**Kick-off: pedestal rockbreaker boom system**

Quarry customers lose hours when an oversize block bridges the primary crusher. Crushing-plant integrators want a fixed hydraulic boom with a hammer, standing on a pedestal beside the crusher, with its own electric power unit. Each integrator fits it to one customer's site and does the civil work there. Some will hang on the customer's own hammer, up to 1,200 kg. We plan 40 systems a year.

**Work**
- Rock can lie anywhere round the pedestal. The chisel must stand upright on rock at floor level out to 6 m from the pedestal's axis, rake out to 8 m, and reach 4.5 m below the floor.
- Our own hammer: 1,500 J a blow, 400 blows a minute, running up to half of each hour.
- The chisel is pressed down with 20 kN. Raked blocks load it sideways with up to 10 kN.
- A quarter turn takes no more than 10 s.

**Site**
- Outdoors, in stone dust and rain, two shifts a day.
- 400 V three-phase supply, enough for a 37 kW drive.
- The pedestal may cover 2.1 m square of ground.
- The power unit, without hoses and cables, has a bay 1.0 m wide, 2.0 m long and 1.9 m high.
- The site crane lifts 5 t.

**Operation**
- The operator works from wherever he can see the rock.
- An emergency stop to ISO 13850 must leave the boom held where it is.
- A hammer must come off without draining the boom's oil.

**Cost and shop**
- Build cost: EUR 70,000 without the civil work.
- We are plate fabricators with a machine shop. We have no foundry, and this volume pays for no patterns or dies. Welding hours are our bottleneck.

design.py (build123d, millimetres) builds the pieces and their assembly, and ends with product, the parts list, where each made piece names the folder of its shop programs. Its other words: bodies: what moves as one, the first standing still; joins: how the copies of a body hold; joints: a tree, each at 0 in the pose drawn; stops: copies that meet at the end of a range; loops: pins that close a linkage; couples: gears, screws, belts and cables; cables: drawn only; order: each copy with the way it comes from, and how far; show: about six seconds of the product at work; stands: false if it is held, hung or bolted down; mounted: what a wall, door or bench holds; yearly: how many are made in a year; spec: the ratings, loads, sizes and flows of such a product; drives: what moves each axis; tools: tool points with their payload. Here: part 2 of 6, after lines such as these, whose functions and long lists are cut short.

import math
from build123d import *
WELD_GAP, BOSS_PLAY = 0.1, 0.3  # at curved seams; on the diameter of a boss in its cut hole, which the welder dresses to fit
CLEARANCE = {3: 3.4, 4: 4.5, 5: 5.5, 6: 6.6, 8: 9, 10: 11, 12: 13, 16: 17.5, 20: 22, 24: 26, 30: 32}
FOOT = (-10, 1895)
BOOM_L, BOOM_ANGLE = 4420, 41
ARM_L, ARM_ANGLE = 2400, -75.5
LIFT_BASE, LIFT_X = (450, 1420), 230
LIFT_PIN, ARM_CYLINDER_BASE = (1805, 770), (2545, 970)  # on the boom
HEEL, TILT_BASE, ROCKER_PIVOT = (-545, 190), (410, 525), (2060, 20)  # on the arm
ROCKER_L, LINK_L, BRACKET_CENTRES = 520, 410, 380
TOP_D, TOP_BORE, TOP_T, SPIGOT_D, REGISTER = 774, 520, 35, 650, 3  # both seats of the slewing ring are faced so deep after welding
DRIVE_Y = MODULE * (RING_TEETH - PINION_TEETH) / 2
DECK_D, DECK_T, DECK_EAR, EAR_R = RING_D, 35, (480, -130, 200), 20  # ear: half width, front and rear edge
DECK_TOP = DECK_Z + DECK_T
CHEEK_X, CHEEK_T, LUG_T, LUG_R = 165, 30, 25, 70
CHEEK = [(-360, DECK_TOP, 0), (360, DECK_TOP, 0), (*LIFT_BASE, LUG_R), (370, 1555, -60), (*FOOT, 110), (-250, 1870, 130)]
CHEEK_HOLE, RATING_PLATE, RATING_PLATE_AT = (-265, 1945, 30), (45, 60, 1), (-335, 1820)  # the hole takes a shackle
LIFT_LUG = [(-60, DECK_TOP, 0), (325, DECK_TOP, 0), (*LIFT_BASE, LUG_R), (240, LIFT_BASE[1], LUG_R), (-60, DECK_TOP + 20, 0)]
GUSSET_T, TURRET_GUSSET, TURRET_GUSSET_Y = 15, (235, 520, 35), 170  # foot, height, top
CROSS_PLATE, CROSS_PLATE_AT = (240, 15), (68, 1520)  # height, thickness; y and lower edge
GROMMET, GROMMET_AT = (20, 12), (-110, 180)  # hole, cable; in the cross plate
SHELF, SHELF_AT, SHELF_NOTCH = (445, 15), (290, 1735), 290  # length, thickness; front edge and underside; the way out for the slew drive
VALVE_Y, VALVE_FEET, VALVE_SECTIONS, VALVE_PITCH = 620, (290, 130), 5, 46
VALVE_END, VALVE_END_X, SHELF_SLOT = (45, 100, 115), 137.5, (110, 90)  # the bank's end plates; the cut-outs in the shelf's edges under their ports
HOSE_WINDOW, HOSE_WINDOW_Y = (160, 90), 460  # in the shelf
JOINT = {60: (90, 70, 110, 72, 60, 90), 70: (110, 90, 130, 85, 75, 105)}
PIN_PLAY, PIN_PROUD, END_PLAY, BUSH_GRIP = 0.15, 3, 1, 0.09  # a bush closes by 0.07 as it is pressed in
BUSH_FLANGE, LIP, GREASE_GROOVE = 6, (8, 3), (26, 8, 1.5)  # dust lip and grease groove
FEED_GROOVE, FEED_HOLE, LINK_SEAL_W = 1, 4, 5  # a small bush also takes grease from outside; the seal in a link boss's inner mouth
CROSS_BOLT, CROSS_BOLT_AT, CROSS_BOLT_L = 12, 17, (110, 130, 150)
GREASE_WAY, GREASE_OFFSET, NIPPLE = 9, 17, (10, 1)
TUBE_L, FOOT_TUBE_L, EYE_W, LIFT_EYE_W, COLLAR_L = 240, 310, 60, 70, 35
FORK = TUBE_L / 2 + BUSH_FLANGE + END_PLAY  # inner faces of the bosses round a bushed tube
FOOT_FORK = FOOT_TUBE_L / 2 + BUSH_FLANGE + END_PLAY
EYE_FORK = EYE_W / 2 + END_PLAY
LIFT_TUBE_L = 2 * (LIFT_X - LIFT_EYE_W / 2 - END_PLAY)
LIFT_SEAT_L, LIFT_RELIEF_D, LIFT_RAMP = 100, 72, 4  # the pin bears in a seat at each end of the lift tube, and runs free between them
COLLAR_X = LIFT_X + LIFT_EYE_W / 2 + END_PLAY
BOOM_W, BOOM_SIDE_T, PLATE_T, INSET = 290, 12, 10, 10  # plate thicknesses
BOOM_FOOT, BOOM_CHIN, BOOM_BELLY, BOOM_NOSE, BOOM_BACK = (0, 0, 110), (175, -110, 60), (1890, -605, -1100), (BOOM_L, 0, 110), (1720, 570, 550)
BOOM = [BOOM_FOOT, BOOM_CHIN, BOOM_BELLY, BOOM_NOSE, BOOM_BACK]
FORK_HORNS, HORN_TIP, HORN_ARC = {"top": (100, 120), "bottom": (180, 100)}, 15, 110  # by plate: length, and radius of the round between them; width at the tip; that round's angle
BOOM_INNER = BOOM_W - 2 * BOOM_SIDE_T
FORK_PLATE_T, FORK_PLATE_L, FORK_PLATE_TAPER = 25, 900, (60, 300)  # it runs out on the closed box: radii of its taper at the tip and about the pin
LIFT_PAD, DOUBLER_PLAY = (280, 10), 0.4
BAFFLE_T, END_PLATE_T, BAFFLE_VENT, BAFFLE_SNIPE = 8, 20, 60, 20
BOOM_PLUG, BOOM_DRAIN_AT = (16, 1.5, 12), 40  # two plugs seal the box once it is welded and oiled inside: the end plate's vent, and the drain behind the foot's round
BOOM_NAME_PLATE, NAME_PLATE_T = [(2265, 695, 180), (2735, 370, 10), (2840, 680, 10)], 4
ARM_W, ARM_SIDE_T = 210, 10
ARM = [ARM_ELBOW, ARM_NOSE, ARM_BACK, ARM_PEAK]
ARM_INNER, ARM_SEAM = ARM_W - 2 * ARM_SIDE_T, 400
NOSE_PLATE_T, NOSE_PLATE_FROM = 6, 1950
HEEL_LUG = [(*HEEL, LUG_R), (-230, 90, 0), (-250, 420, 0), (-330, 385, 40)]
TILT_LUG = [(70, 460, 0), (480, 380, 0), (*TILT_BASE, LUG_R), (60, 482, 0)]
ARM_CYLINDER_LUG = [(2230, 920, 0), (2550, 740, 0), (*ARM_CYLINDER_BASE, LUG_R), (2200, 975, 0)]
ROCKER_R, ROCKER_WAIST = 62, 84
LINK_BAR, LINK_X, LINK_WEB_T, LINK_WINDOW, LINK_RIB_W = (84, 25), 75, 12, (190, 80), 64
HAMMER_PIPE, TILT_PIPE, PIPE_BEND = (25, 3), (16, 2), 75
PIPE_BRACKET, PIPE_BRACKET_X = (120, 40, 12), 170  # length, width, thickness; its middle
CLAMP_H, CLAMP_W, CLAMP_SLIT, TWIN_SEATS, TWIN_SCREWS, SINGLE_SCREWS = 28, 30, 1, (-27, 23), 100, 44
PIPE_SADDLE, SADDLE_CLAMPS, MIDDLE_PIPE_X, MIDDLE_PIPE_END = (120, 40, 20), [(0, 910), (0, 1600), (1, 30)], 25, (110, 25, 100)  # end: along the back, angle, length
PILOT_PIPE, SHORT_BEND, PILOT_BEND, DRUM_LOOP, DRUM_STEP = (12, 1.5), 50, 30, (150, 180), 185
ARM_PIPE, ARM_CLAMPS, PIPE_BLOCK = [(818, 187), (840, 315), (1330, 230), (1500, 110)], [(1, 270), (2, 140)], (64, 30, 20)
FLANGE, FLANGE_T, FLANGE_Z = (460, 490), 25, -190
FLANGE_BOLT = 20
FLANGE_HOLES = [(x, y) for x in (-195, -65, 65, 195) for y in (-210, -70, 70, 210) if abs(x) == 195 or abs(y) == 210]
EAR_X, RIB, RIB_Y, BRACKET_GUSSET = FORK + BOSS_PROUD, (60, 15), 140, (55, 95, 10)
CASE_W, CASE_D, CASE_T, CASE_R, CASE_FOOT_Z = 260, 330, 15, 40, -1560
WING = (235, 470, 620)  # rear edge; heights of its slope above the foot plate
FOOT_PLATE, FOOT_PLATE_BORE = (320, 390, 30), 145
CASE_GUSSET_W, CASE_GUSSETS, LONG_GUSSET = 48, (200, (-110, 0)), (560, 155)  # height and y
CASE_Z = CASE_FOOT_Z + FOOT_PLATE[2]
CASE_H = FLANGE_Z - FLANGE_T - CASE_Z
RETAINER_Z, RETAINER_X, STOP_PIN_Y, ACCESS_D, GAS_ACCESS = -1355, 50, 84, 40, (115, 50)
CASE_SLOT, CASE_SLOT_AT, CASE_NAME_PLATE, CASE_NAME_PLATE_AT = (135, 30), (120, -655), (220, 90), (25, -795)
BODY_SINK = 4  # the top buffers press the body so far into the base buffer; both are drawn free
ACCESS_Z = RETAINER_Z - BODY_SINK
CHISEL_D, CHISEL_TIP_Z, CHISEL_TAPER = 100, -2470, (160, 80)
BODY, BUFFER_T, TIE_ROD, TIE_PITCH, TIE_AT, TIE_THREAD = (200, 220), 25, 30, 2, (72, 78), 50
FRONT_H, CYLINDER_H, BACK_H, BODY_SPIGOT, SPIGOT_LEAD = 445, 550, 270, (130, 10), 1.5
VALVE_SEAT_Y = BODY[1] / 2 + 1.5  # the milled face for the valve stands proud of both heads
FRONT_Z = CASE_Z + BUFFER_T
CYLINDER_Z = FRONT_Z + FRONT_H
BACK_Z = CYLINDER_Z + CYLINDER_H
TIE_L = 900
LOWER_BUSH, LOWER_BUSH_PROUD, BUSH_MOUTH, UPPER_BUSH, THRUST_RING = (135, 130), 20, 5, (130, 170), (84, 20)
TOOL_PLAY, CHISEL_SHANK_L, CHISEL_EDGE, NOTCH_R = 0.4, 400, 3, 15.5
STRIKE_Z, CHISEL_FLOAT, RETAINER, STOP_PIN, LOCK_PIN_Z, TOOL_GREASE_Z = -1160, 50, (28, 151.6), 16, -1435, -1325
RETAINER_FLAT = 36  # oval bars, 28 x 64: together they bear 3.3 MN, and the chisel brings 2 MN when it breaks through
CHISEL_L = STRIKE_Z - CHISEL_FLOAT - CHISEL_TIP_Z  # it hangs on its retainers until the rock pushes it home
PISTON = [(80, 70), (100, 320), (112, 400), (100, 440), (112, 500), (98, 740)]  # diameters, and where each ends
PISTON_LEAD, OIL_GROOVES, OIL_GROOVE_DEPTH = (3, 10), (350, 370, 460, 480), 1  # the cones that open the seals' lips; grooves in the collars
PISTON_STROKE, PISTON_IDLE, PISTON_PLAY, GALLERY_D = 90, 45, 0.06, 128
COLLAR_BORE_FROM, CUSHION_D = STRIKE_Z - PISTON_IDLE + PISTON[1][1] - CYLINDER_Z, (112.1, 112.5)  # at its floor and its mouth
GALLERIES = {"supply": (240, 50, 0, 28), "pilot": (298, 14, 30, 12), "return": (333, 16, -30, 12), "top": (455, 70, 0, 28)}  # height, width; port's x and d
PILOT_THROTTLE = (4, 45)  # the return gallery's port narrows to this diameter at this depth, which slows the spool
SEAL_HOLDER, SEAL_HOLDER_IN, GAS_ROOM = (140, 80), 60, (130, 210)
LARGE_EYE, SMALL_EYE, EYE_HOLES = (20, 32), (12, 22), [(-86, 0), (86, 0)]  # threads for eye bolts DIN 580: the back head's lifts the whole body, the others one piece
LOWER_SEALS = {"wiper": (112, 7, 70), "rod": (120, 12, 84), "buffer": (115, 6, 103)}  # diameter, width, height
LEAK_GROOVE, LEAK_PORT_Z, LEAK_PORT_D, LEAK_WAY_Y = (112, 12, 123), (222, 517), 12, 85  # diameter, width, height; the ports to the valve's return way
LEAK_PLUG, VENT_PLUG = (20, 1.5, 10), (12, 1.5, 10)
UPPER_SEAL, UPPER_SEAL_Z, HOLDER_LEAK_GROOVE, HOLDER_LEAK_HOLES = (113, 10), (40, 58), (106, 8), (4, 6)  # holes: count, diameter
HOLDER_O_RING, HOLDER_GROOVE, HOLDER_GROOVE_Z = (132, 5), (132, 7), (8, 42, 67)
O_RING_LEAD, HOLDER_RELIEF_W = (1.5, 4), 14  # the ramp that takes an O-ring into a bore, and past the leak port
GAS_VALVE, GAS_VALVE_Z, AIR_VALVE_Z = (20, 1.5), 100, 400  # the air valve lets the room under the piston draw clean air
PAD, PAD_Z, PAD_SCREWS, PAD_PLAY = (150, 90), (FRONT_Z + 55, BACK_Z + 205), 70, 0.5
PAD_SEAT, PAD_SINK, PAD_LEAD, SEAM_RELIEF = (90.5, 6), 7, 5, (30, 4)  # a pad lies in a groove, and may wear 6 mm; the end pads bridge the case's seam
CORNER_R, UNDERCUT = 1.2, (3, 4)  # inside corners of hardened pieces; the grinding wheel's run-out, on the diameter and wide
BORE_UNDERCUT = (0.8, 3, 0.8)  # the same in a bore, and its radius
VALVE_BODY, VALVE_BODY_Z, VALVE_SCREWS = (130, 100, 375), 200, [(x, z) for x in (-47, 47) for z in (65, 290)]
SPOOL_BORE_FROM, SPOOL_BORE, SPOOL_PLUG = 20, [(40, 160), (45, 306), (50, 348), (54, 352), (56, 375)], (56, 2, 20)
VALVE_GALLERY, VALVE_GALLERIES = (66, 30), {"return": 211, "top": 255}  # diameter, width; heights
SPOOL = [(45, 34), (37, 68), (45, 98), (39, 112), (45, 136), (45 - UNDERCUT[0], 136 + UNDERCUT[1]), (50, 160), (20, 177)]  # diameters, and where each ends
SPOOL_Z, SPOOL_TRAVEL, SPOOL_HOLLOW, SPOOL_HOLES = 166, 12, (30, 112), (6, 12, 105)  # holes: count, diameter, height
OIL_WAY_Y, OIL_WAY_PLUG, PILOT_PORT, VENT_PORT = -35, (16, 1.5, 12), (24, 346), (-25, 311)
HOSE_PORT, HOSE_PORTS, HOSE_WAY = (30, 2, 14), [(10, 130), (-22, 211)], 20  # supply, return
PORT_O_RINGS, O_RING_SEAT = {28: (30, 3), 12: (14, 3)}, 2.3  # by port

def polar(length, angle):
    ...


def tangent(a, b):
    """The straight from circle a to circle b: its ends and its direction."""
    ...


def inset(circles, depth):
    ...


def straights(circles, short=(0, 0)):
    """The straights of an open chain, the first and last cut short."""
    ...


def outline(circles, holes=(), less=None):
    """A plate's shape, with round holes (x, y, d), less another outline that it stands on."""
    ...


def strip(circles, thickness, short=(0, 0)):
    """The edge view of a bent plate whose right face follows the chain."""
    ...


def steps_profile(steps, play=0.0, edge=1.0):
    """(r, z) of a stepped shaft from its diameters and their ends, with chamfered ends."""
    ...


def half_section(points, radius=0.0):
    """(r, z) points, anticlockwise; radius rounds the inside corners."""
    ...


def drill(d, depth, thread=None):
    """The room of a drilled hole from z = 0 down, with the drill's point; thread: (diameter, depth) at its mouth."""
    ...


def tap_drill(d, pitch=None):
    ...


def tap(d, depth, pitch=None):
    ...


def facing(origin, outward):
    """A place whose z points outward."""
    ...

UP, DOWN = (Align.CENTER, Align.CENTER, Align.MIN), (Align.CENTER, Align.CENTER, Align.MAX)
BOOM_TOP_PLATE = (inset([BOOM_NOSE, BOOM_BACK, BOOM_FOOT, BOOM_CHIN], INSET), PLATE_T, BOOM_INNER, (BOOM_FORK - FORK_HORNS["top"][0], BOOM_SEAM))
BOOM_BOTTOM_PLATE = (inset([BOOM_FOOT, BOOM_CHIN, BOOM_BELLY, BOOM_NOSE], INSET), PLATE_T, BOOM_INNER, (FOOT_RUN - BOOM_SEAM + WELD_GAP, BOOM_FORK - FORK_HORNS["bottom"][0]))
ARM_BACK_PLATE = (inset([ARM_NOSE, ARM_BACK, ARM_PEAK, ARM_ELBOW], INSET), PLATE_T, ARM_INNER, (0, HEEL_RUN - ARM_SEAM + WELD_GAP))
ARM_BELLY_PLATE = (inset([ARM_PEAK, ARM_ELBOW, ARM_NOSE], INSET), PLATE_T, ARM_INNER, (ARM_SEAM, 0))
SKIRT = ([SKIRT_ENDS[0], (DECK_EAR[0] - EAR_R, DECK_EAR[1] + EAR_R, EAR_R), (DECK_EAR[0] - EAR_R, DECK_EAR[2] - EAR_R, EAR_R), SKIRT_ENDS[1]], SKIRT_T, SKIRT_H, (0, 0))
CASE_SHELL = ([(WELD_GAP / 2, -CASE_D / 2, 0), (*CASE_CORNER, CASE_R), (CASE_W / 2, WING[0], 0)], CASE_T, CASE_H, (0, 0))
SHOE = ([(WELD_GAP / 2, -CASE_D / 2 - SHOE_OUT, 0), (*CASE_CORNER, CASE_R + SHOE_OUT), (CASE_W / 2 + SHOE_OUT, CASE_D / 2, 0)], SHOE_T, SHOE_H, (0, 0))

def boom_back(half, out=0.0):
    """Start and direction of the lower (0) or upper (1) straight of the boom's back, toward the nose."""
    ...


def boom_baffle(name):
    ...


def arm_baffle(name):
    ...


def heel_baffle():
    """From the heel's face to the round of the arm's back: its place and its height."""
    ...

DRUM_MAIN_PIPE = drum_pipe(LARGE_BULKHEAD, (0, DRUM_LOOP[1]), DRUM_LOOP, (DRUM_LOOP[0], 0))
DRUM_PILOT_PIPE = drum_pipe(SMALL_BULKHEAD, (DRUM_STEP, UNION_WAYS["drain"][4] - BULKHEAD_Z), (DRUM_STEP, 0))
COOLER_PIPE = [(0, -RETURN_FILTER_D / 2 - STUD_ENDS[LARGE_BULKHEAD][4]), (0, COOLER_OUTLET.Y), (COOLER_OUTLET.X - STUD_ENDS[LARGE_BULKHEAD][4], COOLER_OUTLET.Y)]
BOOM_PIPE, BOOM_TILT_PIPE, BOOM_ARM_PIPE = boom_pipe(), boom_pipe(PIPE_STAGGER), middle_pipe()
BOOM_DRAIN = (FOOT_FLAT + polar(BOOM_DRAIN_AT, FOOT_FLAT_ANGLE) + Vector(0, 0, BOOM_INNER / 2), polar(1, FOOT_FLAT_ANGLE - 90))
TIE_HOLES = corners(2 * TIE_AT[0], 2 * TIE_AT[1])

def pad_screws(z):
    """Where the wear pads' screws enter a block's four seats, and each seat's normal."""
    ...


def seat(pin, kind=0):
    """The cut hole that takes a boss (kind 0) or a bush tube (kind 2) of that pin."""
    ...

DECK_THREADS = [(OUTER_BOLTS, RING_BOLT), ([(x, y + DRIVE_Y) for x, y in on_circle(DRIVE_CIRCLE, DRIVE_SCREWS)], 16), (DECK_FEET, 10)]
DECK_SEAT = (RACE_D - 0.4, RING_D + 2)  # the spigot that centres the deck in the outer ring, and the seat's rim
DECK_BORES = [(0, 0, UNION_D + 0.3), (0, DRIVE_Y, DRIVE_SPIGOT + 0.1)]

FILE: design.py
def deck_shape():
    with BuildSketch() as shape:
        Circle(DECK_D / 2)
        with Locations((0, (DECK_EAR[1] + DECK_EAR[2]) / 2)):
            RectangleRounded(2 * DECK_EAR[0], DECK_EAR[2] - DECK_EAR[1], EAR_R)
    return shape.sketch


def make_deck():
    with BuildPart() as deck:
        extrude(deck_shape(), DECK_T)
        with BuildSketch():  # seat of the outer ring
            Circle(DECK_SEAT[1] / 2)
            Circle(DECK_SEAT[0] / 2, mode=Mode.SUBTRACT)
        extrude(amount=REGISTER, mode=Mode.SUBTRACT)
        for x, y, d in DECK_BORES:
            with Locations((x, y)):
                Hole(d / 2)
        for points, d in DECK_THREADS:
            with Locations(points):
                Hole(d / 2)
    return deck.part


def make_cheek():
    with BuildPart() as cheek:
        extrude(outline(CHEEK, [(*FOOT, seat(70)), (*LIFT_BASE, seat(60)), CHEEK_HOLE]).moved(Pos(0, -DECK_TOP)), CHEEK_T)
    return cheek.part


def make_lift_lug():
    with BuildPart() as lug:
        extrude(outline(LIFT_LUG, [(*LIFT_BASE, seat(60))]).moved(Pos(0, -DECK_TOP)), LUG_T)
    return lug.part


def gusset(foot, height, top, snipe=12):
    with BuildPart() as rib:
        with BuildSketch():
            Polygon((snipe, 0), (foot, 0), (foot, 2 * snipe), (top, height), (0, height), (0, snipe), align=None)
        extrude(amount=GUSSET_T)
    return rib.part


def make_turret_gusset():
    return gusset(*TURRET_GUSSET)


def make_cross_plate():
    with BuildPart() as plate:
        Box(2 * CHEEK_X, *CROSS_PLATE, align=(Align.CENTER, Align.MIN, Align.MIN))
        with Locations(GROMMET_AT):
            Hole(GROMMET[0] / 2)
    return plate.part


def make_valve_shelf():
    with BuildPart() as shelf:
        with BuildSketch():
            Rectangle(2 * CHEEK_X, SHELF[0], align=(Align.CENTER, Align.MIN))
            fillet(vertices().group_by(Axis.Y)[-1], 20)
            with Locations((0, DRIVE_Y - SHELF_AT[0])):
                Circle(SHELF_NOTCH / 2, mode=Mode.SUBTRACT)
            with Locations((0, HOSE_WINDOW_Y - SHELF_AT[0])):
                RectangleRounded(*HOSE_WINDOW, 15, mode=Mode.SUBTRACT)
            with Locations([(side * CHEEK_X, VALVE_Y - SHELF_AT[0]) for side in (-1, 1)]):
                RectangleRounded(*SHELF_SLOT, 15, mode=Mode.SUBTRACT)
        extrude(amount=SHELF[1])
        with Locations((0, VALVE_Y - SHELF_AT[0])):
            with GridLocations(*VALVE_FEET, 2, 2):
                Hole(10 / 2)
    return shelf.part


def bent_plate(circles, thickness, width, short):
    with BuildPart() as plate:
        extrude(strip(circles, thickness, short), width, dir=(0, 0, 1))
    return plate.part


def make_ear_skirt():
    return bent_plate(*SKIRT)


# ================================================================ bosses, bushes and pins
SLEEVE_EDGE = 1


def sleeve(outside, bore, length, cross_hole=None, nipple=None):
    """A turned tube on z = 0; cross_hole and nipple are heights, both along x."""
    with BuildPart() as tube:
        Cylinder(outside / 2, length, align=UP)
        Hole(bore / 2)
        chamfer(tube.edges().filter_by(GeomType.CIRCLE), SLEEVE_EDGE)
        if cross_hole:
            with Locations(facing((0, 0, cross_hole), (1, 0, 0))):
                Hole(CLEARANCE[CROSS_BOLT] / 2)
        if nipple:
            with Locations(facing((outside / 2, 0, nipple), (1, 0, 0))):
                Cylinder(NIPPLE[0] / 2, outside / 2, align=DOWN, mode=Mode.SUBTRACT)
    return tube.part


LINK_BOSS_L = TUBE_L / 2 - EYE_FORK
GROOVE_MIDDLE = GREASE_GROOVE[0] + GREASE_GROOVE[1] / 2  # from the face of a bush's flange
# outside, bore, length, cross hole, nipple
SLEEVES = {"small boss": (JOINT[60][0], 60, JOINT[60][1], JOINT[60][1] - CROSS_BOLT_AT), "large boss": (JOINT[70][0], 70, JOINT[70][1], JOINT[70][1] - CROSS_BOLT_AT),
           "arm tube": (*JOINT[60][2:4], TUBE_L), "link tube": (*JOINT[60][2:4], TUBE_L, None, TUBE_L / 2), "link boss": (*JOINT[60][2:4], LINK_BOSS_L, None, LINK_BOSS_L + BUSH_FLANGE - GROOVE_MIDDLE),
           "elbow tube": (*JOINT[70][2:4], TUBE_L), "foot tube": (*JOINT[70][2:4], FOOT_TUBE_L), "lift tube": (JOINT[70][2], 70, LIFT_TUBE_L, CROSS_BOLT_AT),
           "lift collar": (JOINT[70][0], 70, COLLAR_L, COLLAR_L - CROSS_BOLT_AT)}


def make_small_boss():
    return sleeve(*SLEEVES["small boss"])


def make_large_boss():
    return sleeve(*SLEEVES["large boss"])


def make_arm_tube():
    return sleeve(*SLEEVES["arm tube"])


def make_link_tube():
    return sleeve(*SLEEVES["link tube"])


def make_link_boss():
    return sleeve(*SLEEVES["link boss"])


def make_elbow_tube():
    return sleeve(*SLEEVES["elbow tube"])


def make_foot_tube():
    return sleeve(*SLEEVES["foot tube"])


def make_lift_tube():
    seat_r, relief_r, near, far = SLEEVES["lift tube"][1] / 2, LIFT_RELIEF_D / 2, LIFT_SEAT_L, LIFT_TUBE_L - LIFT_SEAT_L
    with BuildPart() as tube:
        add(sleeve(*SLEEVES["lift tube"]))
        revolve(half_section([(0, near), (seat_r, near), (relief_r, near + LIFT_RAMP), (relief_r, far - LIFT_RAMP), (seat_r, far), (0, far)]), Axis.Z, mode=Mode.SUBTRACT)
    return tube.part


def make_lift_collar():
    return sleeve(*SLEEVES["lift collar"])


def bush(pin, fed=False):
    """A flanged bronze bush; the flange's outer face is z = 0, the body runs down. fed: grease also reaches its groove from outside."""
    outside, length, flange = JOINT[pin][3:]
    r, seat_r, end = pin / 2, (outside + BUSH_GRIP) / 2, -BUSH_FLANGE - length
    at, width, depth = GREASE_GROOVE
    with BuildPart() as part:
        revolve(half_section([(r + LIP[0] / 2, 0), (flange / 2, 0), (flange / 2, -BUSH_FLANGE), (seat_r, -BUSH_FLANGE), (seat_r, end + 2), (seat_r - 1, end), (r, end),
                              (r, -at - width), (r + depth, -at - width), (r + depth, -at), (r, -at), (r, -LIP[1] - 1), (r + 1, -LIP[1]), (r + LIP[0] / 2, -LIP[1])]), Axis.Z)
        if fed:
            revolve(half_section([(seat_r - FEED_GROOVE, -at - width), (seat_r, -at - width), (seat_r, -at), (seat_r - FEED_GROOVE, -at)]), Axis.Z, mode=Mode.SUBTRACT)
            with Locations(facing((0, 0, -GROOVE_MIDDLE), (1, 0, 0))):
                Hole(FEED_HOLE / 2)
    return part.part


def make_small_bush():
    return bush(60, fed=True)


def make_large_bush():
    return bush(70)


def pin_over(fork, d):
    return 2 * (fork + JOINT[d][1] + PIN_PROUD)


PIN_EDGE, PIN_BOLT_AT = 2, PIN_PROUD + CROSS_BOLT_AT
LIFT_PIN_L, LINK_PIN_L = 2 * (COLLAR_X + COLLAR_L + PIN_PROUD), pin_over(FORK, 60)
# diameter, length, cross holes, and whether grease ways lead to the bushes
PINS = {"cylinder pin": (60, pin_over(EYE_FORK, 60), [PIN_BOLT_AT], False), "link pin": (60, LINK_PIN_L, [PIN_BOLT_AT, LINK_PIN_L - PIN_BOLT_AT], False),
        "arm pin": (60, LINK_PIN_L, [PIN_BOLT_AT, LINK_PIN_L - PIN_BOLT_AT], True), "elbow pin": (70, pin_over(FORK, 70), [PIN_BOLT_AT], True),
        "foot pin": (70, pin_over(FOOT_FORK, 70), [PIN_BOLT_AT], True),
        "lift pin": (70, LIFT_PIN_L, [PIN_BOLT_AT, (LIFT_PIN_L - LIFT_TUBE_L) / 2 + CROSS_BOLT_AT, LIFT_PIN_L - PIN_BOLT_AT], False)}


def grease_depth(d):
    return PIN_PROUD + JOINT[d][1] + END_PLAY + GREASE_GROOVE[0] + 3


def pin(d, length, cross_holes, greased):
    with BuildPart() as part:
        Cylinder((d - PIN_PLAY) / 2, length, align=UP)
        chamfer(part.edges().filter_by(GeomType.CIRCLE), PIN_EDGE)
        with Locations([facing((0, 0, z), (1, 0, 0)) for z in cross_holes]):
            Hole(CLEARANCE[CROSS_BOLT] / 2)
        for z, out in ((0, -1), (length, 1)) * greased:
            with Locations(facing((0, GREASE_OFFSET, z), (0, 0, out))):
                add(drill(GREASE_WAY, grease_depth(d) + 2, (NIPPLE[0], 9)), mode=Mode.SUBTRACT)
            with Locations(facing((0, d / 2, z - out * grease_depth(d)), (0, 1, 0))):
                Cylinder(2, d / 2 - GREASE_OFFSET, align=DOWN, mode=Mode.SUBTRACT)
    return part.part


def make_cylinder_pin():
    return pin(*PINS["cylinder pin"])


def make_link_pin():
    return pin(*PINS["link pin"])


def make_arm_pin():
    return pin(*PINS["arm pin"])


def make_elbow_pin():
    return pin(*PINS["elbow pin"])


def make_foot_pin():
    return pin(*PINS["foot pin"])


def make_lift_pin():
    return pin(*PINS["lift pin"])


# ================================================================ boom
def make_boom_side():
    with BuildPart() as side:
        extrude(outline(BOOM, [(0, 0, seat(70, 2)), (*LIFT_PIN, seat(70, 2)), (BOOM_L, 0, seat(70))]), BOOM_SIDE_T)
    return side.part


def make_boom_name_plate():
    with BuildPart() as plate:
        extrude(outline(BOOM_NAME_PLATE), NAME_PLATE_T)
    return plate.part


def fork_mouth(name):
    """What is cut from a plate's end to leave its two horns; x runs into the plate from the middle of that end."""
    (length, radius), half = FORK_HORNS[name], BOOM_INNER / 2 - HORN_TIP
    with BuildSketch() as mouth:
        with BuildLine():
            throat = CenterArc((length - radius, 0), radius, -HORN_ARC / 2, HORN_ARC)
            for end, side in ((0, -1), (1, 1)):
                TangentArc(throat @ end, (0, side * half), tangent=side * (throat % end))
            Line((0, -half), (0, half))
        make_face()
    return mouth.sketch


def plate_end(point, inward):
    """The plane of the boom's top or bottom plate, at the middle of its end."""
    return Plane(point + Vector(0, 0, BOOM_INNER / 2), x_dir=polar(1, inward), z_dir=polar(1, inward + 90))


def make_boom_top():
    end, _, angle = straights(BOOM_TOP_PLATE[0], BOOM_TOP_PLATE[3])[0]
    with BuildPart() as top:
        add(bent_plate(*BOOM_TOP_PLATE))
        extrude(plate_end(end, angle) * fork_mouth("top"), 2 * PLATE_T, both=True, mode=Mode.SUBTRACT)
        with Locations(facing(*BOOM_DRAIN)):
            Cylinder(BOOM_PLUG[0] / 2, PLATE_T, align=DOWN, mode=Mode.SUBTRACT)
    return top.part


def make_boom_bottom():
    _, end, angle = straights(BOOM_BOTTOM_PLATE[0], BOOM_BOTTOM_PLATE[3])[-1]
    with BuildPart() as bottom:
        add(bent_plate(*BOOM_BOTTOM_PLATE))
        extrude(plate_end(end, angle + 180) * fork_mouth("bottom"), 2 * PLATE_T, both=True, mode=Mode.SUBTRACT)
    return bottom.part


def baffle(height, width, vent=BAFFLE_VENT, thickness=BAFFLE_T, sniped=True):
    with BuildPart() as plate:
        with BuildSketch() as shape:
            Rectangle(height, width)
            if vent and sniped:
                chamfer(shape.vertices(), BAFFLE_SNIPE)
            Circle((vent or BOOM_PLUG[0]) / 2, mode=Mode.SUBTRACT)
        extrude(amount=thickness)
    return plate.part


def make_boom_foot_baffle():
    return baffle(boom_baffle("foot")[1], BOOM_INNER)


def make_boom_lower_baffle():
    return baffle(boom_baffle("lower")[1], BOOM_INNER)


def make_boom_lug_baffle():
    return baffle(boom_baffle("lug")[1], BOOM_INNER)


def make_boom_upper_baffle():
    return baffle(boom_baffle("upper")[1], BOOM_INNER)


def make_boom_end_plate():
    return baffle(boom_baffle("nose")[1], BOOM_INNER, 0, END_PLATE_T)


def make_fork_plate():
    direction = (boom_back(1)[1] + tangent(BOOM_BELLY, BOOM_NOSE)[2]) / 2
    tip = Vector(BOOM_L, 0) - polar(FORK_PLATE_L - FORK_PLATE_TAPER[0], direction)
    with BuildPart() as plate:
        with BuildSketch():
            add(outline(inset(BOOM, INSET), [(BOOM_L, 0, seat(70))]))
            add(outline([(tip.X, tip.Y, FORK_PLATE_TAPER[0]), (BOOM_L, 0, FORK_PLATE_TAPER[1])]), mode=Mode.INTERSECT)
        extrude(amount=FORK_PLATE_T)
    return plate.part


def make_lift_pad():
    with BuildPart() as pad:
        Cylinder(LIFT_PAD[0] / 2, LIFT_PAD[1], align=UP)
        Hole(seat(70, 2) / 2 + DOUBLER_PLAY)
    return pad.part


def lug(circles, at, box):
    with BuildPart() as plate:
        extrude(outline(circles, [(*at, seat(60))], less=inset(box, INSET - WELD_GAP)), LUG_T)
    return plate.part


def make_boom_lug():
    return lug(ARM_CYLINDER_LUG, ARM_CYLINDER_BASE, BOOM)


def tapped_block(size, centres):
    with BuildPart() as block:
        Box(*size, align=UP)
        with GridLocations(centres, 0, 2, 1):
            Hole(8 / 2)
    return block.part


def make_pipe_bracket():
    return tapped_block(PIPE_BRACKET, TWIN_SCREWS)


def make_pipe_block():
    return tapped_block(PIPE_BLOCK, SINGLE_SCREWS)


def make_pipe_saddle():
    return tapped_block(PIPE_SADDLE, TWIN_SCREWS)


def pipe(points, d, wall, radius=PIPE_BEND):
    with BuildPart() as tube:
        with BuildLine():
            FilletPolyline(*points, radius=radius)
        with BuildSketch(Plane(Vector(points[0]), z_dir=Vector(points[1]) - Vector(points[0]))):
            Circle(d / 2)
            Circle(d / 2 - wall, mode=Mode.SUBTRACT)
        sweep()
    return tube.part


def make_boom_hammer_pipe():
    return pipe(BOOM_PIPE, *HAMMER_PIPE)


def make_boom_tilt_pipe():
    return pipe(BOOM_TILT_PIPE, *TILT_PIPE)


def make_arm_pipe():
    return pipe(ARM_PIPE, *HAMMER_PIPE)


def make_boom_arm_pipe():
    return pipe(BOOM_ARM_PIPE, *TILT_PIPE)


def make_drum_main_pipe():
    return pipe(DRUM_MAIN_PIPE, *HAMMER_PIPE, SHORT_BEND)


def make_drum_pilot_pipe():
    return pipe(DRUM_PILOT_PIPE, *PILOT_PIPE, PILOT_BEND)


def make_cooler_pipe():
    return pipe(COOLER_PIPE, *HAMMER_PIPE, SHORT_BEND)


# ================================================================ arm and linkage
ARM_BORES = [(*ROCKER_PIVOT, seat(60, 2)), (ARM_L, 0, seat(60, 2))]


def make_arm_side():
    with BuildPart() as side:
        extrude(outline(ARM, [(0, 0, seat(70, 2)), *ARM_BORES]), ARM_SIDE_T)
    return side.part


def make_arm_back():
    return bent_plate(*ARM_BACK_PLATE)


def make_arm_belly():
    return bent_plate(*ARM_BELLY_PLATE)


def make_arm_heel_baffle():
    return baffle(heel_baffle()[1], ARM_INNER, sniped=False)


def make_arm_lug_baffle():
    return baffle(arm_baffle("lug")[1], ARM_INNER)


def make_arm_upper_baffle():
    return baffle(arm_baffle("upper")[1], ARM_INNER)


def make_arm_lower_baffle():
    return baffle(arm_baffle("lower")[1], ARM_INNER)


def make_nose_plate():
    with BuildPart() as plate:
        with BuildSketch():
            add(outline(inset(ARM, INSET), [(x, y, d + 2 * DOUBLER_PLAY) for x, y, d in ARM_BORES]))
            with Locations((NOSE_PLATE_FROM, 0)):
                Rectangle(ARM_L, ARM_L, align=(Align.MIN, Align.CENTER), mode=Mode.INTERSECT)
        extrude(amount=NOSE_PLATE_T)
    return plate.part


def make_heel_lug():
    return lug(HEEL_LUG, HEEL, ARM)


def make_tilt_lug():
    return lug(TILT_LUG, TILT_BASE, ARM)


def make_rocker():
    with BuildPart() as rocker:
        with BuildSketch() as shape:
            Rectangle(ROCKER_L, ROCKER_WAIST, align=(Align.MIN, Align.CENTER))
            with Locations((0, 0), (ROCKER_L, 0)):
                Circle(ROCKER_R)
            fillet([v for v in shape.vertices() if abs(abs(v.Y) - ROCKER_WAIST / 2) < 1e-6], 60)
            with Locations((0, 0), (ROCKER_L, 0)):
                Circle(seat(60) / 2, mode=Mode.SUBTRACT)
        extrude(amount=LUG_T)
    return rocker.part


def make_link_bar():
    with BuildPart() as bar:
        with BuildSketch():
            Rectangle(LINK_L, LINK_BAR[0], align=(Align.MIN, Align.CENTER))
            with Locations((0, 0), (LINK_L, 0)):
                Circle(seat(60, 2) / 2, mode=Mode.SUBTRACT)
        extrude(amount=LINK_BAR[1])
    return bar.part


LINK_WEB = (JOINT[60][2] / 2 + WELD_GAP, LINK_L - 105)  # from the tube to the rib under the rod's eye


def make_link_web():
    with BuildPart() as web:
        with BuildSketch():
            with Locations((sum(LINK_WEB) / 2, 0)):
                Rectangle(LINK_WEB[1] - LINK_WEB[0], 2 * LINK_X)
                SlotOverall(*LINK_WINDOW, mode=Mode.SUBTRACT)
        extrude(amount=LINK_WEB_T)
    return web.part


def make_link_rib():
    with BuildPart() as rib:
        Box(2 * LINK_X, LINK_RIB_W, LINK_WEB_T, align=UP)
    return rib.part


# ================================================================ hammer bracket and case
def flange_plate(opening=None):
    with BuildPart() as plate:
        with BuildSketch():
            RectangleRounded(*FLANGE, 15)
            if opening:
                RectangleRounded(*opening, CASE_R - CASE_T, mode=Mode.SUBTRACT)
        extrude(amount=FLANGE_T)
        with Locations(FLANGE_HOLES):
            Hole(CLEARANCE[FLANGE_BOLT] / 2)
    return plate.part


def make_bracket_plate():
    return flange_plate()


def make_bracket_ear():
    half, sole, reach = BRACKET_CENTRES / 2, FLANGE_Z + FLANGE_T, FLANGE[1] / 2 - 10
    with BuildPart() as ear:
        extrude(outline([(-reach, sole, 0), (reach, sole, 0), (half, 0, LUG_R), (0, 240, -215), (-half, 0, LUG_R)], [(-half, 0, seat(60)), (half, 0, seat(60))]), LUG_T)
    return ear.part


def make_bracket_rib():
    with BuildPart() as rib:
        Box(2 * EAR_X, *RIB, align=(Align.CENTER, Align.MIN, Align.MIN))
    return rib.part


def make_bracket_gusset():
    return gusset(*BRACKET_GUSSET)


def make_case_flange():
    return flange_plate((CASE_W - 2 * CASE_T, CASE_D - 2 * CASE_T))


CASE_HOLES = [((RETAINER_X, -CASE_D / 2, ACCESS_Z - CASE_Z), (0, -1, 0), ACCESS_D), *[((CASE_W / 2, side * STOP_PIN_Y, ACCESS_Z - CASE_Z), (1, 0, 0), ACCESS_D) for side in (-1, 1)],
              ((CASE_W / 2, GAS_ACCESS[0], BACK_Z + GAS_VALVE_Z - CASE_Z), (1, 0, 0), GAS_ACCESS[1])]
WING_NOTCH = [(CASE_D / 2, 0), (WING[0], 0), (WING[0], WING[2]), (CASE_D / 2, WING[1])]


def make_right_case_shell():
    with BuildPart() as shell:
        add(bent_plate(*CASE_SHELL))
        with BuildSketch(Plane.YZ):
            Polygon(*WING_NOTCH, align=None)
            with Locations((CASE_SLOT_AT[0], CASE_SLOT_AT[1] - CASE_Z)):
                SlotOverall(*CASE_SLOT, rotation=90)
        extrude(amount=CASE_W, mode=Mode.SUBTRACT)
        for at, outward, d in CASE_HOLES:
            with Locations(facing(at, outward)):
                Cylinder(d / 2, CASE_T, align=DOWN, mode=Mode.SUBTRACT)
    return shell.part


def make_left_case_shell():
    with BuildPart() as shell:
        add(make_right_case_shell())
        mirror(about=Plane.YZ, mode=Mode.REPLACE)
    return shell.part


def make_case_back():
    with BuildPart() as back:
        with BuildSketch():
            Rectangle(CASE_W - 2 * CASE_T, CASE_H, align=(Align.CENTER, Align.MIN))
            with Locations((0, CYLINDER_Z + VALVE_BODY_Z + VALVE_BODY[2] / 2 - CASE_Z - 10)):
                RectangleRounded(VALVE_BODY[0] + 24, VALVE_BODY[2] + 70, 20, mode=Mode.SUBTRACT)
            with Locations([(side * RETAINER_X, ACCESS_Z - CASE_Z) for side in (-1, 1)]):  # the retainers go in here, and are driven out from the front
                SlotCenterToCenter(RETAINER_FLAT, ACCESS_D, rotation=90, mode=Mode.SUBTRACT)
            with Locations((0, TOOL_GREASE_Z - BODY_SINK - CASE_Z)):
                Circle(ACCESS_D / 2, mode=Mode.SUBTRACT)
            with Locations((0, BACK_Z + GAS_VALVE_Z - CASE_Z)):
                Circle(GAS_ACCESS[1] / 2, mode=Mode.SUBTRACT)
        extrude(amount=CASE_T)
    return back.part


def make_case_foot():
    with BuildPart() as foot:
        with BuildSketch():
            RectangleRounded(*FOOT_PLATE[:2], CASE_R)
            Circle(FOOT_PLATE_BORE / 2, mode=Mode.SUBTRACT)
        extrude(amount=FOOT_PLATE[2])
    return foot.part


def make_wear_shoe():
    return bent_plate(*SHOE)


def make_case_name_plate():
    with BuildPart() as plate:
        with BuildSketch():
            RectangleRounded(*CASE_NAME_PLATE, 5)
        extrude(amount=NAME_PLATE_T)
    return plate.part


def make_case_gusset():
    return gusset(CASE_GUSSET_W, CASE_GUSSETS[0], 10)


def make_long_case_gusset():
    return gusset(CASE_GUSSET_W, LONG_GUSSET[0], 25)


# ================================================================ percussion body
UPPER_BUSH_TOP = STRIKE_Z + THRUST_RING[1] - FRONT_Z
FRONT_BORE = [(LOWER_BUSH[0], LOWER_BUSH[1] - LOWER_BUSH_PROUD), (UPPER_BUSH[0] + 1, UPPER_BUSH_TOP - UPPER_BUSH[1]), (UPPER_BUSH[0], UPPER_BUSH_TOP),
              (PISTON[1][0] + 4, FRONT_H - BODY_SPIGOT[1] - 1), (BODY_SPIGOT[0], FRONT_H)]
SUPPLY_FROM, HOLDER_Z = GALLERIES["supply"][0] - GALLERIES["supply"][1] / 2, CYLINDER_H - SEAL_HOLDER_IN
HOLDER_R, HOLDER_LEAK_Z = SEAL_HOLDER[0] / 2, LEAK_PORT_Z[1] - HOLDER_Z
# (r, z) of the holder's seat in the cylinder: the relief at the leak port, and the lead-in
HOLDER_RELIEF = [(HOLDER_R + out * O_RING_LEAD[0], LEAK_PORT_Z[1] + side * (HOLDER_RELIEF_W / 2 + (1 - out) * O_RING_LEAD[1])) for side, out in ((-1, 0), (-1, 1), (1, 1), (1, 0))]
HOLDER_MOUTH = [(HOLDER_R, CYLINDER_H - O_RING_LEAD[1]), (HOLDER_R + O_RING_LEAD[0], CYLINDER_H)]
BACK_BORE = [(SEAL_HOLDER[0], SEAL_HOLDER[1] - SEAL_HOLDER_IN), GAS_ROOM]
LOCK_PIN_X = LOWER_BUSH[0] / 2 + 0.5
RETAINER_SLOT = RETAINER[0] + 0.5
FRONT_CROSS_HOLES = [*[((BODY[0] / 2, side * STOP_PIN_Y, RETAINER_Z - FRONT_Z), (1, 0, 0), STOP_PIN) for side in (-1, 1)], ((LOCK_PIN_X, BODY[1] / 2, LOCK_PIN_Z - FRONT_Z), (0, 1, 0), STOP_PIN)]
# Grooves in the cylinder's lower and upper bore: diameter, from, to
LOWER_GROOVES = {**{f"{name} seal": (d, z, z + width + 1) for name, (d, width, z) in LOWER_SEALS.items()}, "leak oil": (LEAK_GROOVE[0], LEAK_GROOVE[2] - LEAK_GROOVE[1] / 2, LEAK_GROOVE[2] + LEAK_GROOVE[1] / 2)}
UPPER_GROOVES = {name: (GALLERY_D, z - width / 2, z + width / 2) for name, (z, width, _, _) in GALLERIES.items()}
PORT_DEPTH, PAD_THREAD, VALVE_THREAD, GAS_THREAD = 62, 16, 25, 18
RETURN_X = GALLERIES["return"][2]
PORTS = [*[(x, z, d) for z, _, x, d in GALLERIES.values()], *[(RETURN_X, z, LEAK_PORT_D) for z in LEAK_PORT_Z]]  # between cylinder and valve

SHORT_PORTS = {LEAK_PORT_Z[0]: VALVE_SEAT_Y - LEAK_WAY_Y, GALLERIES["return"][0]: PILOT_THROTTLE[1]}  # their depths, by height
LEAK_MOUTHS = [((RETURN_X, LEAK_WAY_Y, 0), (0, 0, -1)), ((RETURN_X, VALVE_SEAT_Y, LEAK_GROOVE[2]), (0, 1, 0))]


def plugged(at, outward, depth, size):
    """A drilling whose mouth is tapped for a plug or adapter of that thread, pitch and length."""
    d, pitch, length = size
    return at, outward, tap_drill(d, pitch), depth, (d, length + 2 * pitch, pitch)


# Oil ways of the cylinder: mouth, outward direction, drill, depth, and the thread at the mouth (diameter, depth, pitch)
CYLINDER_HOLES = [plugged(*LEAK_MOUTHS[0], LEAK_PORT_Z[0] + LEAK_PORT_D / 2 + 2, LEAK_PLUG), plugged(*LEAK_MOUTHS[1], PORT_DEPTH + 4, VENT_PLUG),
                  *[((x, VALVE_SEAT_Y, z), (0, 1, 0), d, SHORT_PORTS.get(z, PORT_DEPTH), None) for x, z, d in PORTS],
                  ((RETURN_X, VALVE_SEAT_Y - PILOT_THROTTLE[1], GALLERIES["return"][0]), (0, 1, 0), PILOT_THROTTLE[0], PORT_DEPTH - PILOT_THROTTLE[1], None)]


def bore_profile(steps, lead=(1, 1)):
    """(r, z) of a stepped bore from its diameters and their ends, with a lead-in at its mouth."""
    points, z = [], 0
    for d, end in steps:
        points += [(d / 2, z), (d / 2, end)]
        z = end
    return [(0, 0), (points[0][0] + lead[0], 0), (points[0][0], lead[1]), *points[1:], (0, z)]


def pad_seats(z):
    """The room of the four grooves that hold a block's wear pads, with their screws' threads."""
    with BuildPart() as room:
        with BuildSketch(Plane.XY.offset(z)):
            Rectangle(*BODY)
            Rectangle(*[size - 2 * PAD_SEAT[1] for size in BODY], mode=Mode.SUBTRACT)
        extrude(amount=PAD_SEAT[0] / 2, both=True)
        with Locations([facing(*place) for place in pad_screws(z)]):
            add(tap(8, PAD_THREAD))
    return room.part


def make_front_head():
    with BuildPart() as head:
        Box(*BODY, FRONT_H, align=UP)
        revolve(half_section(bore_profile(FRONT_BORE)), Axis.Z, mode=Mode.SUBTRACT)
        chamfer(head.edges().filter_by(GeomType.CIRCLE).sort_by(Axis.Z)[-1], SPIGOT_LEAD)  # leads the spigot in and clears its root
        with Locations([(x, y, FRONT_H) for x, y in TIE_HOLES]):
            add(tap(TIE_ROD, TIE_THREAD + 4, TIE_PITCH), mode=Mode.SUBTRACT)
        with BuildSketch(Plane.XZ):
            with Locations([(side * RETAINER_X, RETAINER_Z - FRONT_Z) for side in (-1, 1)]):
                SlotCenterToCenter(RETAINER_FLAT, RETAINER_SLOT, rotation=90)
        extrude(amount=BODY[1], both=True, mode=Mode.SUBTRACT)
        for at, outward, d in FRONT_CROSS_HOLES:
            with Locations(facing(at, outward)):
                Hole(d / 2)
        with Locations(facing((0, BODY[1] / 2, TOOL_GREASE_Z - FRONT_Z), (0, 1, 0))):
            add(drill(GREASE_WAY, PORT_DEPTH, (NIPPLE[0], 9)), mode=Mode.SUBTRACT)
        with Locations(facing((0, BODY[1] / 2, AIR_VALVE_Z), (0, 1, 0))):
            add(drill(tap_drill(*GAS_VALVE), PORT_DEPTH, (GAS_VALVE[0], GAS_THREAD)), mode=Mode.SUBTRACT)
        add(pad_seats(PAD_Z[0] - FRONT_Z), mode=Mode.SUBTRACT)
        with Locations([(x, y, FRONT_H) for x, y in EYE_HOLES]):
            add(tap(*SMALL_EYE), mode=Mode.SUBTRACT)
    return head.part


def make_hammer_cylinder():
    lower, upper, foot = PISTON[1][0] / 2, PISTON[2][0] / 2, -BODY_SPIGOT[1]
    with BuildPart() as block:
        with Locations((0, VALVE_SEAT_Y, 0)):
            Box(BODY[0], BODY[1] / 2 + VALVE_SEAT_Y, CYLINDER_H, align=(Align.CENTER, Align.MAX, Align.MIN))
        Cylinder(BODY_SPIGOT[0] / 2 - 0.04, BODY_SPIGOT[1], align=DOWN)
        chamfer(block.edges().sort_by(Axis.Z)[0], 1)
        revolve(half_section([(0, foot), (lower + 1, foot), (lower, foot + 1), (lower, COLLAR_BORE_FROM), (CUSHION_D[0] / 2, COLLAR_BORE_FROM), (CUSHION_D[1] / 2, SUPPLY_FROM), (upper, SUPPLY_FROM),
                              (upper, HOLDER_Z), (HOLDER_R, HOLDER_Z), *HOLDER_RELIEF, *HOLDER_MOUTH, (0, CYLINDER_H)]), Axis.Z, mode=Mode.SUBTRACT)
        for d, low, high in (*LOWER_GROOVES.values(), *UPPER_GROOVES.values()):
            with Locations((0, 0, low)):
                Cylinder(d / 2, high - low, align=UP, mode=Mode.SUBTRACT)
        with Locations(TIE_HOLES):
            Hole(CLEARANCE[TIE_ROD] / 2)
        for at, outward, d, depth, thread in CYLINDER_HOLES:
            with Locations(facing(at, outward)):
                add(drill(d, depth, thread), mode=Mode.SUBTRACT)
        with Locations([facing((x, VALVE_SEAT_Y, VALVE_BODY_Z + z), (0, 1, 0)) for x, z in VALVE_SCREWS]):
            add(tap(12, VALVE_THREAD), mode=Mode.SUBTRACT)
        with Locations([(x, y, CYLINDER_H) for x, y in EYE_HOLES]):
            add(tap(*SMALL_EYE), mode=Mode.SUBTRACT)
    return block.part


def make_back_head():
    with BuildPart() as head:
        Box(*BODY, BACK_H, align=UP)
        revolve(half_section(bore_profile(BACK_BORE, O_RING_LEAD)), Axis.Z, mode=Mode.SUBTRACT)
        with Locations(TIE_HOLES):
            Hole(CLEARANCE[TIE_ROD] / 2)
        with Locations(facing((0, BODY[1] / 2, GAS_VALVE_Z), (0, 1, 0))):
            add(drill(tap_drill(*GAS_VALVE), PORT_DEPTH, (GAS_VALVE[0], GAS_THREAD)), mode=Mode.SUBTRACT)
        add(pad_seats(PAD_Z[1] - BACK_Z), mode=Mode.SUBTRACT)
        with Locations((0, 0, BACK_H)):
            add(tap(*LARGE_EYE), mode=Mode.SUBTRACT)
    return head.part


def make_hammer_piston():
    nose, (shank, shank_end), *collars, (tail, length) = PISTON
    steps = [nose, (shank, shank_end - UNDERCUT[1]), (shank - UNDERCUT[0], shank_end), *collars, (tail - UNDERCUT[0], collars[-1][1] + UNDERCUT[1]), (tail, length)]
    rise, run = PISTON_LEAD
    with BuildPart() as piston:
        revolve(half_section(steps_profile(steps, PISTON_PLAY, rise), CORNER_R), Axis.Z)
        for r, z, way in (((shank - PISTON_PLAY) / 2, nose[1], 1), ((tail - PISTON_PLAY) / 2, length, -1)):
            revolve(half_section([(r - rise, z), (r, z), (r, z + way * run)]), Axis.Z, mode=Mode.SUBTRACT)
        with Locations([(0, 0, z) for z in OIL_GROOVES]):
            Torus(collars[0][0] / 2 - OIL_GROOVE_DEPTH + CORNER_R, CORNER_R, mode=Mode.SUBTRACT)
        with Locations((0, 0, length)):
            add(tap(*SMALL_EYE), mode=Mode.SUBTRACT)
    return piston.part


HOLDER_PLAY = 0.06
HOLDER_WAYS = [polar(1, k * 360 / HOLDER_LEAK_HOLES[0]) for k in range(HOLDER_LEAK_HOLES[0])]


def make_seal_holder():
    with BuildPart() as holder:
        add(sleeve(SEAL_HOLDER[0] - HOLDER_PLAY, PISTON[-1][0], SEAL_HOLDER[1]))
        with Locations([(0, 0, z) for z in UPPER_SEAL_Z]):
            Cylinder(UPPER_SEAL[0] / 2, UPPER_SEAL[1] + 1, align=UP, mode=Mode.SUBTRACT)
        with Locations((0, 0, HOLDER_LEAK_Z)):
            Cylinder(HOLDER_LEAK_GROOVE[0] / 2, HOLDER_LEAK_GROOVE[1], mode=Mode.SUBTRACT)
        with Locations([facing((0, 0, HOLDER_LEAK_Z), way) for way in HOLDER_WAYS]):
            Cylinder(HOLDER_LEAK_HOLES[1] / 2, SEAL_HOLDER[0], align=UP, mode=Mode.SUBTRACT)
        for z in HOLDER_GROOVE_Z:
            with BuildSketch(Plane.XY.offset(z)):
                Circle(SEAL_HOLDER[0])
                Circle(HOLDER_GROOVE[0] / 2, mode=Mode.SUBTRACT)
            extrude(amount=HOLDER_GROOVE[1], mode=Mode.SUBTRACT)
    return holder.part


TOOL_BUSH_GRIP, LOCK_GROOVE = 0.09, (LOWER_BUSH[0] - STOP_PIN, STOP_PIN + 1)
LOCK_GROOVE_Z = LOCK_PIN_Z - FRONT_Z + LOWER_BUSH_PROUD - LOCK_GROOVE[1] / 2


def make_lower_tool_bush():
    with BuildPart() as part:
        add(sleeve(LOWER_BUSH[0] + TOOL_BUSH_GRIP, CHISEL_D, LOWER_BUSH[1]))
        Cone(CHISEL_D / 2 + BUSH_MOUTH, CHISEL_D / 2 - BUSH_MOUTH, 2 * BUSH_MOUTH, align=UP, mode=Mode.SUBTRACT)
        with BuildSketch(Plane.XZ):
            with Locations((LOCK_GROOVE[0] / 2, LOCK_GROOVE_Z)):
                RectangleRounded(STOP_PIN, LOCK_GROOVE[1], CORNER_R, align=Align.MIN)
        revolve(axis=Axis.Z, mode=Mode.SUBTRACT)
    return part.part


def make_upper_tool_bush():
    """The chisel's head bears on its shoulder, behind a rounded undercut."""
    outside, bore, throat, length = (UPPER_BUSH[0] + TOOL_BUSH_GRIP) / 2, CHISEL_D / 2, THRUST_RING[0] / 2, UPPER_BUSH[1]
    shoulder, relief, (width, radius) = length - THRUST_RING[1], bore + BORE_UNDERCUT[0] / 2, BORE_UNDERCUT[1:]
    with BuildPart() as part:
        revolve(half_section([(bore + 1, 0), (outside, 0), (outside, length), (throat, length), (throat, shoulder), (relief, shoulder),
                              (relief, shoulder - width), (bore, shoulder - 2 * width), (bore, 1)], radius), Axis.Z)
        chamfer(part.edges().filter_by(GeomType.CIRCLE).group_by(SortBy.RADIUS)[-1], SLEEVE_EDGE)
    return part.part


RETAINER_EDGE = 2


def make_tool_retainer():
    with BuildPart() as bar:
        with BuildSketch():
            SlotCenterToCenter(RETAINER_FLAT, RETAINER[0])
        extrude(amount=RETAINER[1])
        chamfer(bar.edges().filter_by(Plane.XY), RETAINER_EDGE)
    return bar.part


# A notch's round ends take the retainer along a line 58 mm long. Their centres: distance from the axis, lower and upper height
NOTCH_X = RETAINER_X - RETAINER[0] / 2 - 0.5 + NOTCH_R
NOTCH_TOP = RETAINER_Z + RETAINER_FLAT / 2 - CHISEL_TIP_Z - math.sqrt((NOTCH_R - RETAINER[0] / 2) ** 2 - (NOTCH_X - RETAINER_X) ** 2)
NOTCH_BOTTOM = NOTCH_TOP - RETAINER_FLAT - CHISEL_FLOAT - 2


def make_chisel():
    r, shank, shank_from = CHISEL_D / 2, (CHISEL_D - TOOL_PLAY) / 2, CHISEL_L - CHISEL_SHANK_L
    with BuildPart() as chisel:
        revolve(half_section([(0, 0), (r, 0), (r, shank_from - CHISEL_EDGE), (shank, shank_from), (shank, CHISEL_L - CHISEL_EDGE), (shank - CHISEL_EDGE, CHISEL_L), (0, CHISEL_L)]), Axis.Z)
        with BuildSketch(Plane.XZ):
            with Locations((NOTCH_X, (NOTCH_BOTTOM + NOTCH_TOP) / 2)):
                SlotCenterToCenter(NOTCH_TOP - NOTCH_BOTTOM, 2 * NOTCH_R, rotation=90)
            Polygon((CHISEL_TAPER[1] / 2, 0), (CHISEL_D - CHISEL_TAPER[1] / 2, 0), (CHISEL_D - CHISEL_TAPER[1] / 2, 2 * CHISEL_TAPER[0]), align=None)
            mirror(about=Plane.YZ)
        extrude(amount=CHISEL_D, both=True, mode=Mode.SUBTRACT)
    return chisel.part


TIE_RELIEF = (27, 6)


def make_tie_rod():
    steps = [(TIE_ROD, TIE_THREAD), (TIE_RELIEF[0], TIE_THREAD + TIE_RELIEF[1]), (TIE_ROD, TIE_L - TIE_THREAD - TIE_RELIEF[1]), (TIE_RELIEF[0], TIE_L - TIE_THREAD), (TIE_ROD, TIE_L)]
    with BuildPart() as rod:
        revolve(half_section(steps_profile(steps, edge=1.5)), Axis.Z)
    return rod.part


VALVE_FACE, VALVE_BACK = -VALVE_BODY[1] / 2, VALVE_BODY[1] / 2
VALVE_PORTS = [((x, VALVE_FACE, z - VALVE_BODY_Z), d) for x, z, d in PORTS]
OIL_WAYS = [((x, OIL_WAY_Y, z), (0, 0, out)) for z, out in ((VALVE_BODY[2], 1), (0, -1)) for _, _, x, _ in GALLERIES.values() if x]  # pilot and return, drilled from both ends
# Holes of the valve housing, listed as the cylinder's are
VALVE_HOLES = [*[plugged(*mouth, VALVE_BODY[2] / 2 + 2.5, OIL_WAY_PLUG) for mouth in OIL_WAYS],
               *[(at, (0, -1, 0), d, OIL_WAY_Y - VALVE_FACE if at[0] else SPOOL_BORE[0][0], None) for at, d in VALVE_PORTS],
               *[plugged((x, VALVE_BACK, z), (0, 1, 0), VALVE_BACK - OIL_WAY_Y, size) for (x, z), size in ((PILOT_PORT, OIL_WAY_PLUG), (VENT_PORT, VENT_PLUG))],
               *[((x, VALVE_BACK, z), (0, 1, 0), HOSE_WAY, VALVE_BACK - y, None) for (x, z), y in zip(HOSE_PORTS, (0, OIL_WAY_Y))],
               *[plugged((x, VALVE_BACK, z), (0, 1, 0), HOSE_PORT[2] + 8, HOSE_PORT) for x, z in HOSE_PORTS],
               *[((x, VALVE_BACK, z), (0, 1, 0), CLEARANCE[12], VALVE_BODY[1] + 5, None) for x, z in VALVE_SCREWS]]


def o_ring_seat(port):
    bore, cord = PORT_O_RINGS[port]
    return bore + 2 * cord


def make_valve_housing():
    with BuildPart() as housing:
        Box(*VALVE_BODY, align=UP)
        for (d, end), start in zip(SPOOL_BORE, [SPOOL_BORE_FROM, *[end for _, end in SPOOL_BORE]]):
            with Locations((0, 0, start)):
                Cylinder(d / 2, end - start, align=UP, mode=Mode.SUBTRACT)
        with Locations([(0, 0, z) for z in VALVE_GALLERIES.values()]):
            Cylinder(VALVE_GALLERY[0] / 2, VALVE_GALLERY[1], mode=Mode.SUBTRACT)
        for at, d in VALVE_PORTS:
            with Locations(facing(at, (0, -1, 0))):
                Cylinder(o_ring_seat(d) / 2, O_RING_SEAT, align=DOWN, mode=Mode.SUBTRACT)
        for at, outward, d, depth, thread in VALVE_HOLES:
            with Locations(facing(at, outward)):
                add(drill(d, depth, thread), mode=Mode.SUBTRACT)
    return housing.part


SPOOL_PLAY = 0.05
SPOOL_WAYS = [polar(1, k * 360 / SPOOL_HOLES[0]) for k in range(SPOOL_HOLES[0])]


def make_valve_spool():
    with BuildPart() as spool:
        revolve(half_section(steps_profile(SPOOL, SPOOL_PLAY), CORNER_R), Axis.Z)
        Cylinder(SPOOL_HOLLOW[0] / 2, SPOOL_HOLLOW[1], align=UP, mode=Mode.SUBTRACT)
        fillet(spool.edges().filter_by(GeomType.CIRCLE).filter_by(lambda e: abs(e.radius - SPOOL_HOLLOW[0] / 2) < 1e-6).sort_by(Axis.Z)[-1], CORNER_R)
        with Locations([facing((0, 0, SPOOL_HOLES[2]), way) for way in SPOOL_WAYS]):
            Cylinder(SPOOL_HOLES[1] / 2, SPOOL[0][0], align=UP, mode=Mode.SUBTRACT)
    return spool.part


BUFFER_PLAY = 0.2


def buffer_shape():
    with BuildSketch() as shape:
        RectangleRounded(CASE_W - 2 * CASE_T - BUFFER_PLAY, CASE_D - 2 * CASE_T - BUFFER_PLAY, CASE_R - CASE_T)
    return shape.sketch


def make_base_buffer():
    with BuildPart() as pad:
        extrude(buffer_shape(), BUFFER_T)
        Hole(FOOT_PLATE_BORE / 2 - 2)
    return pad.part
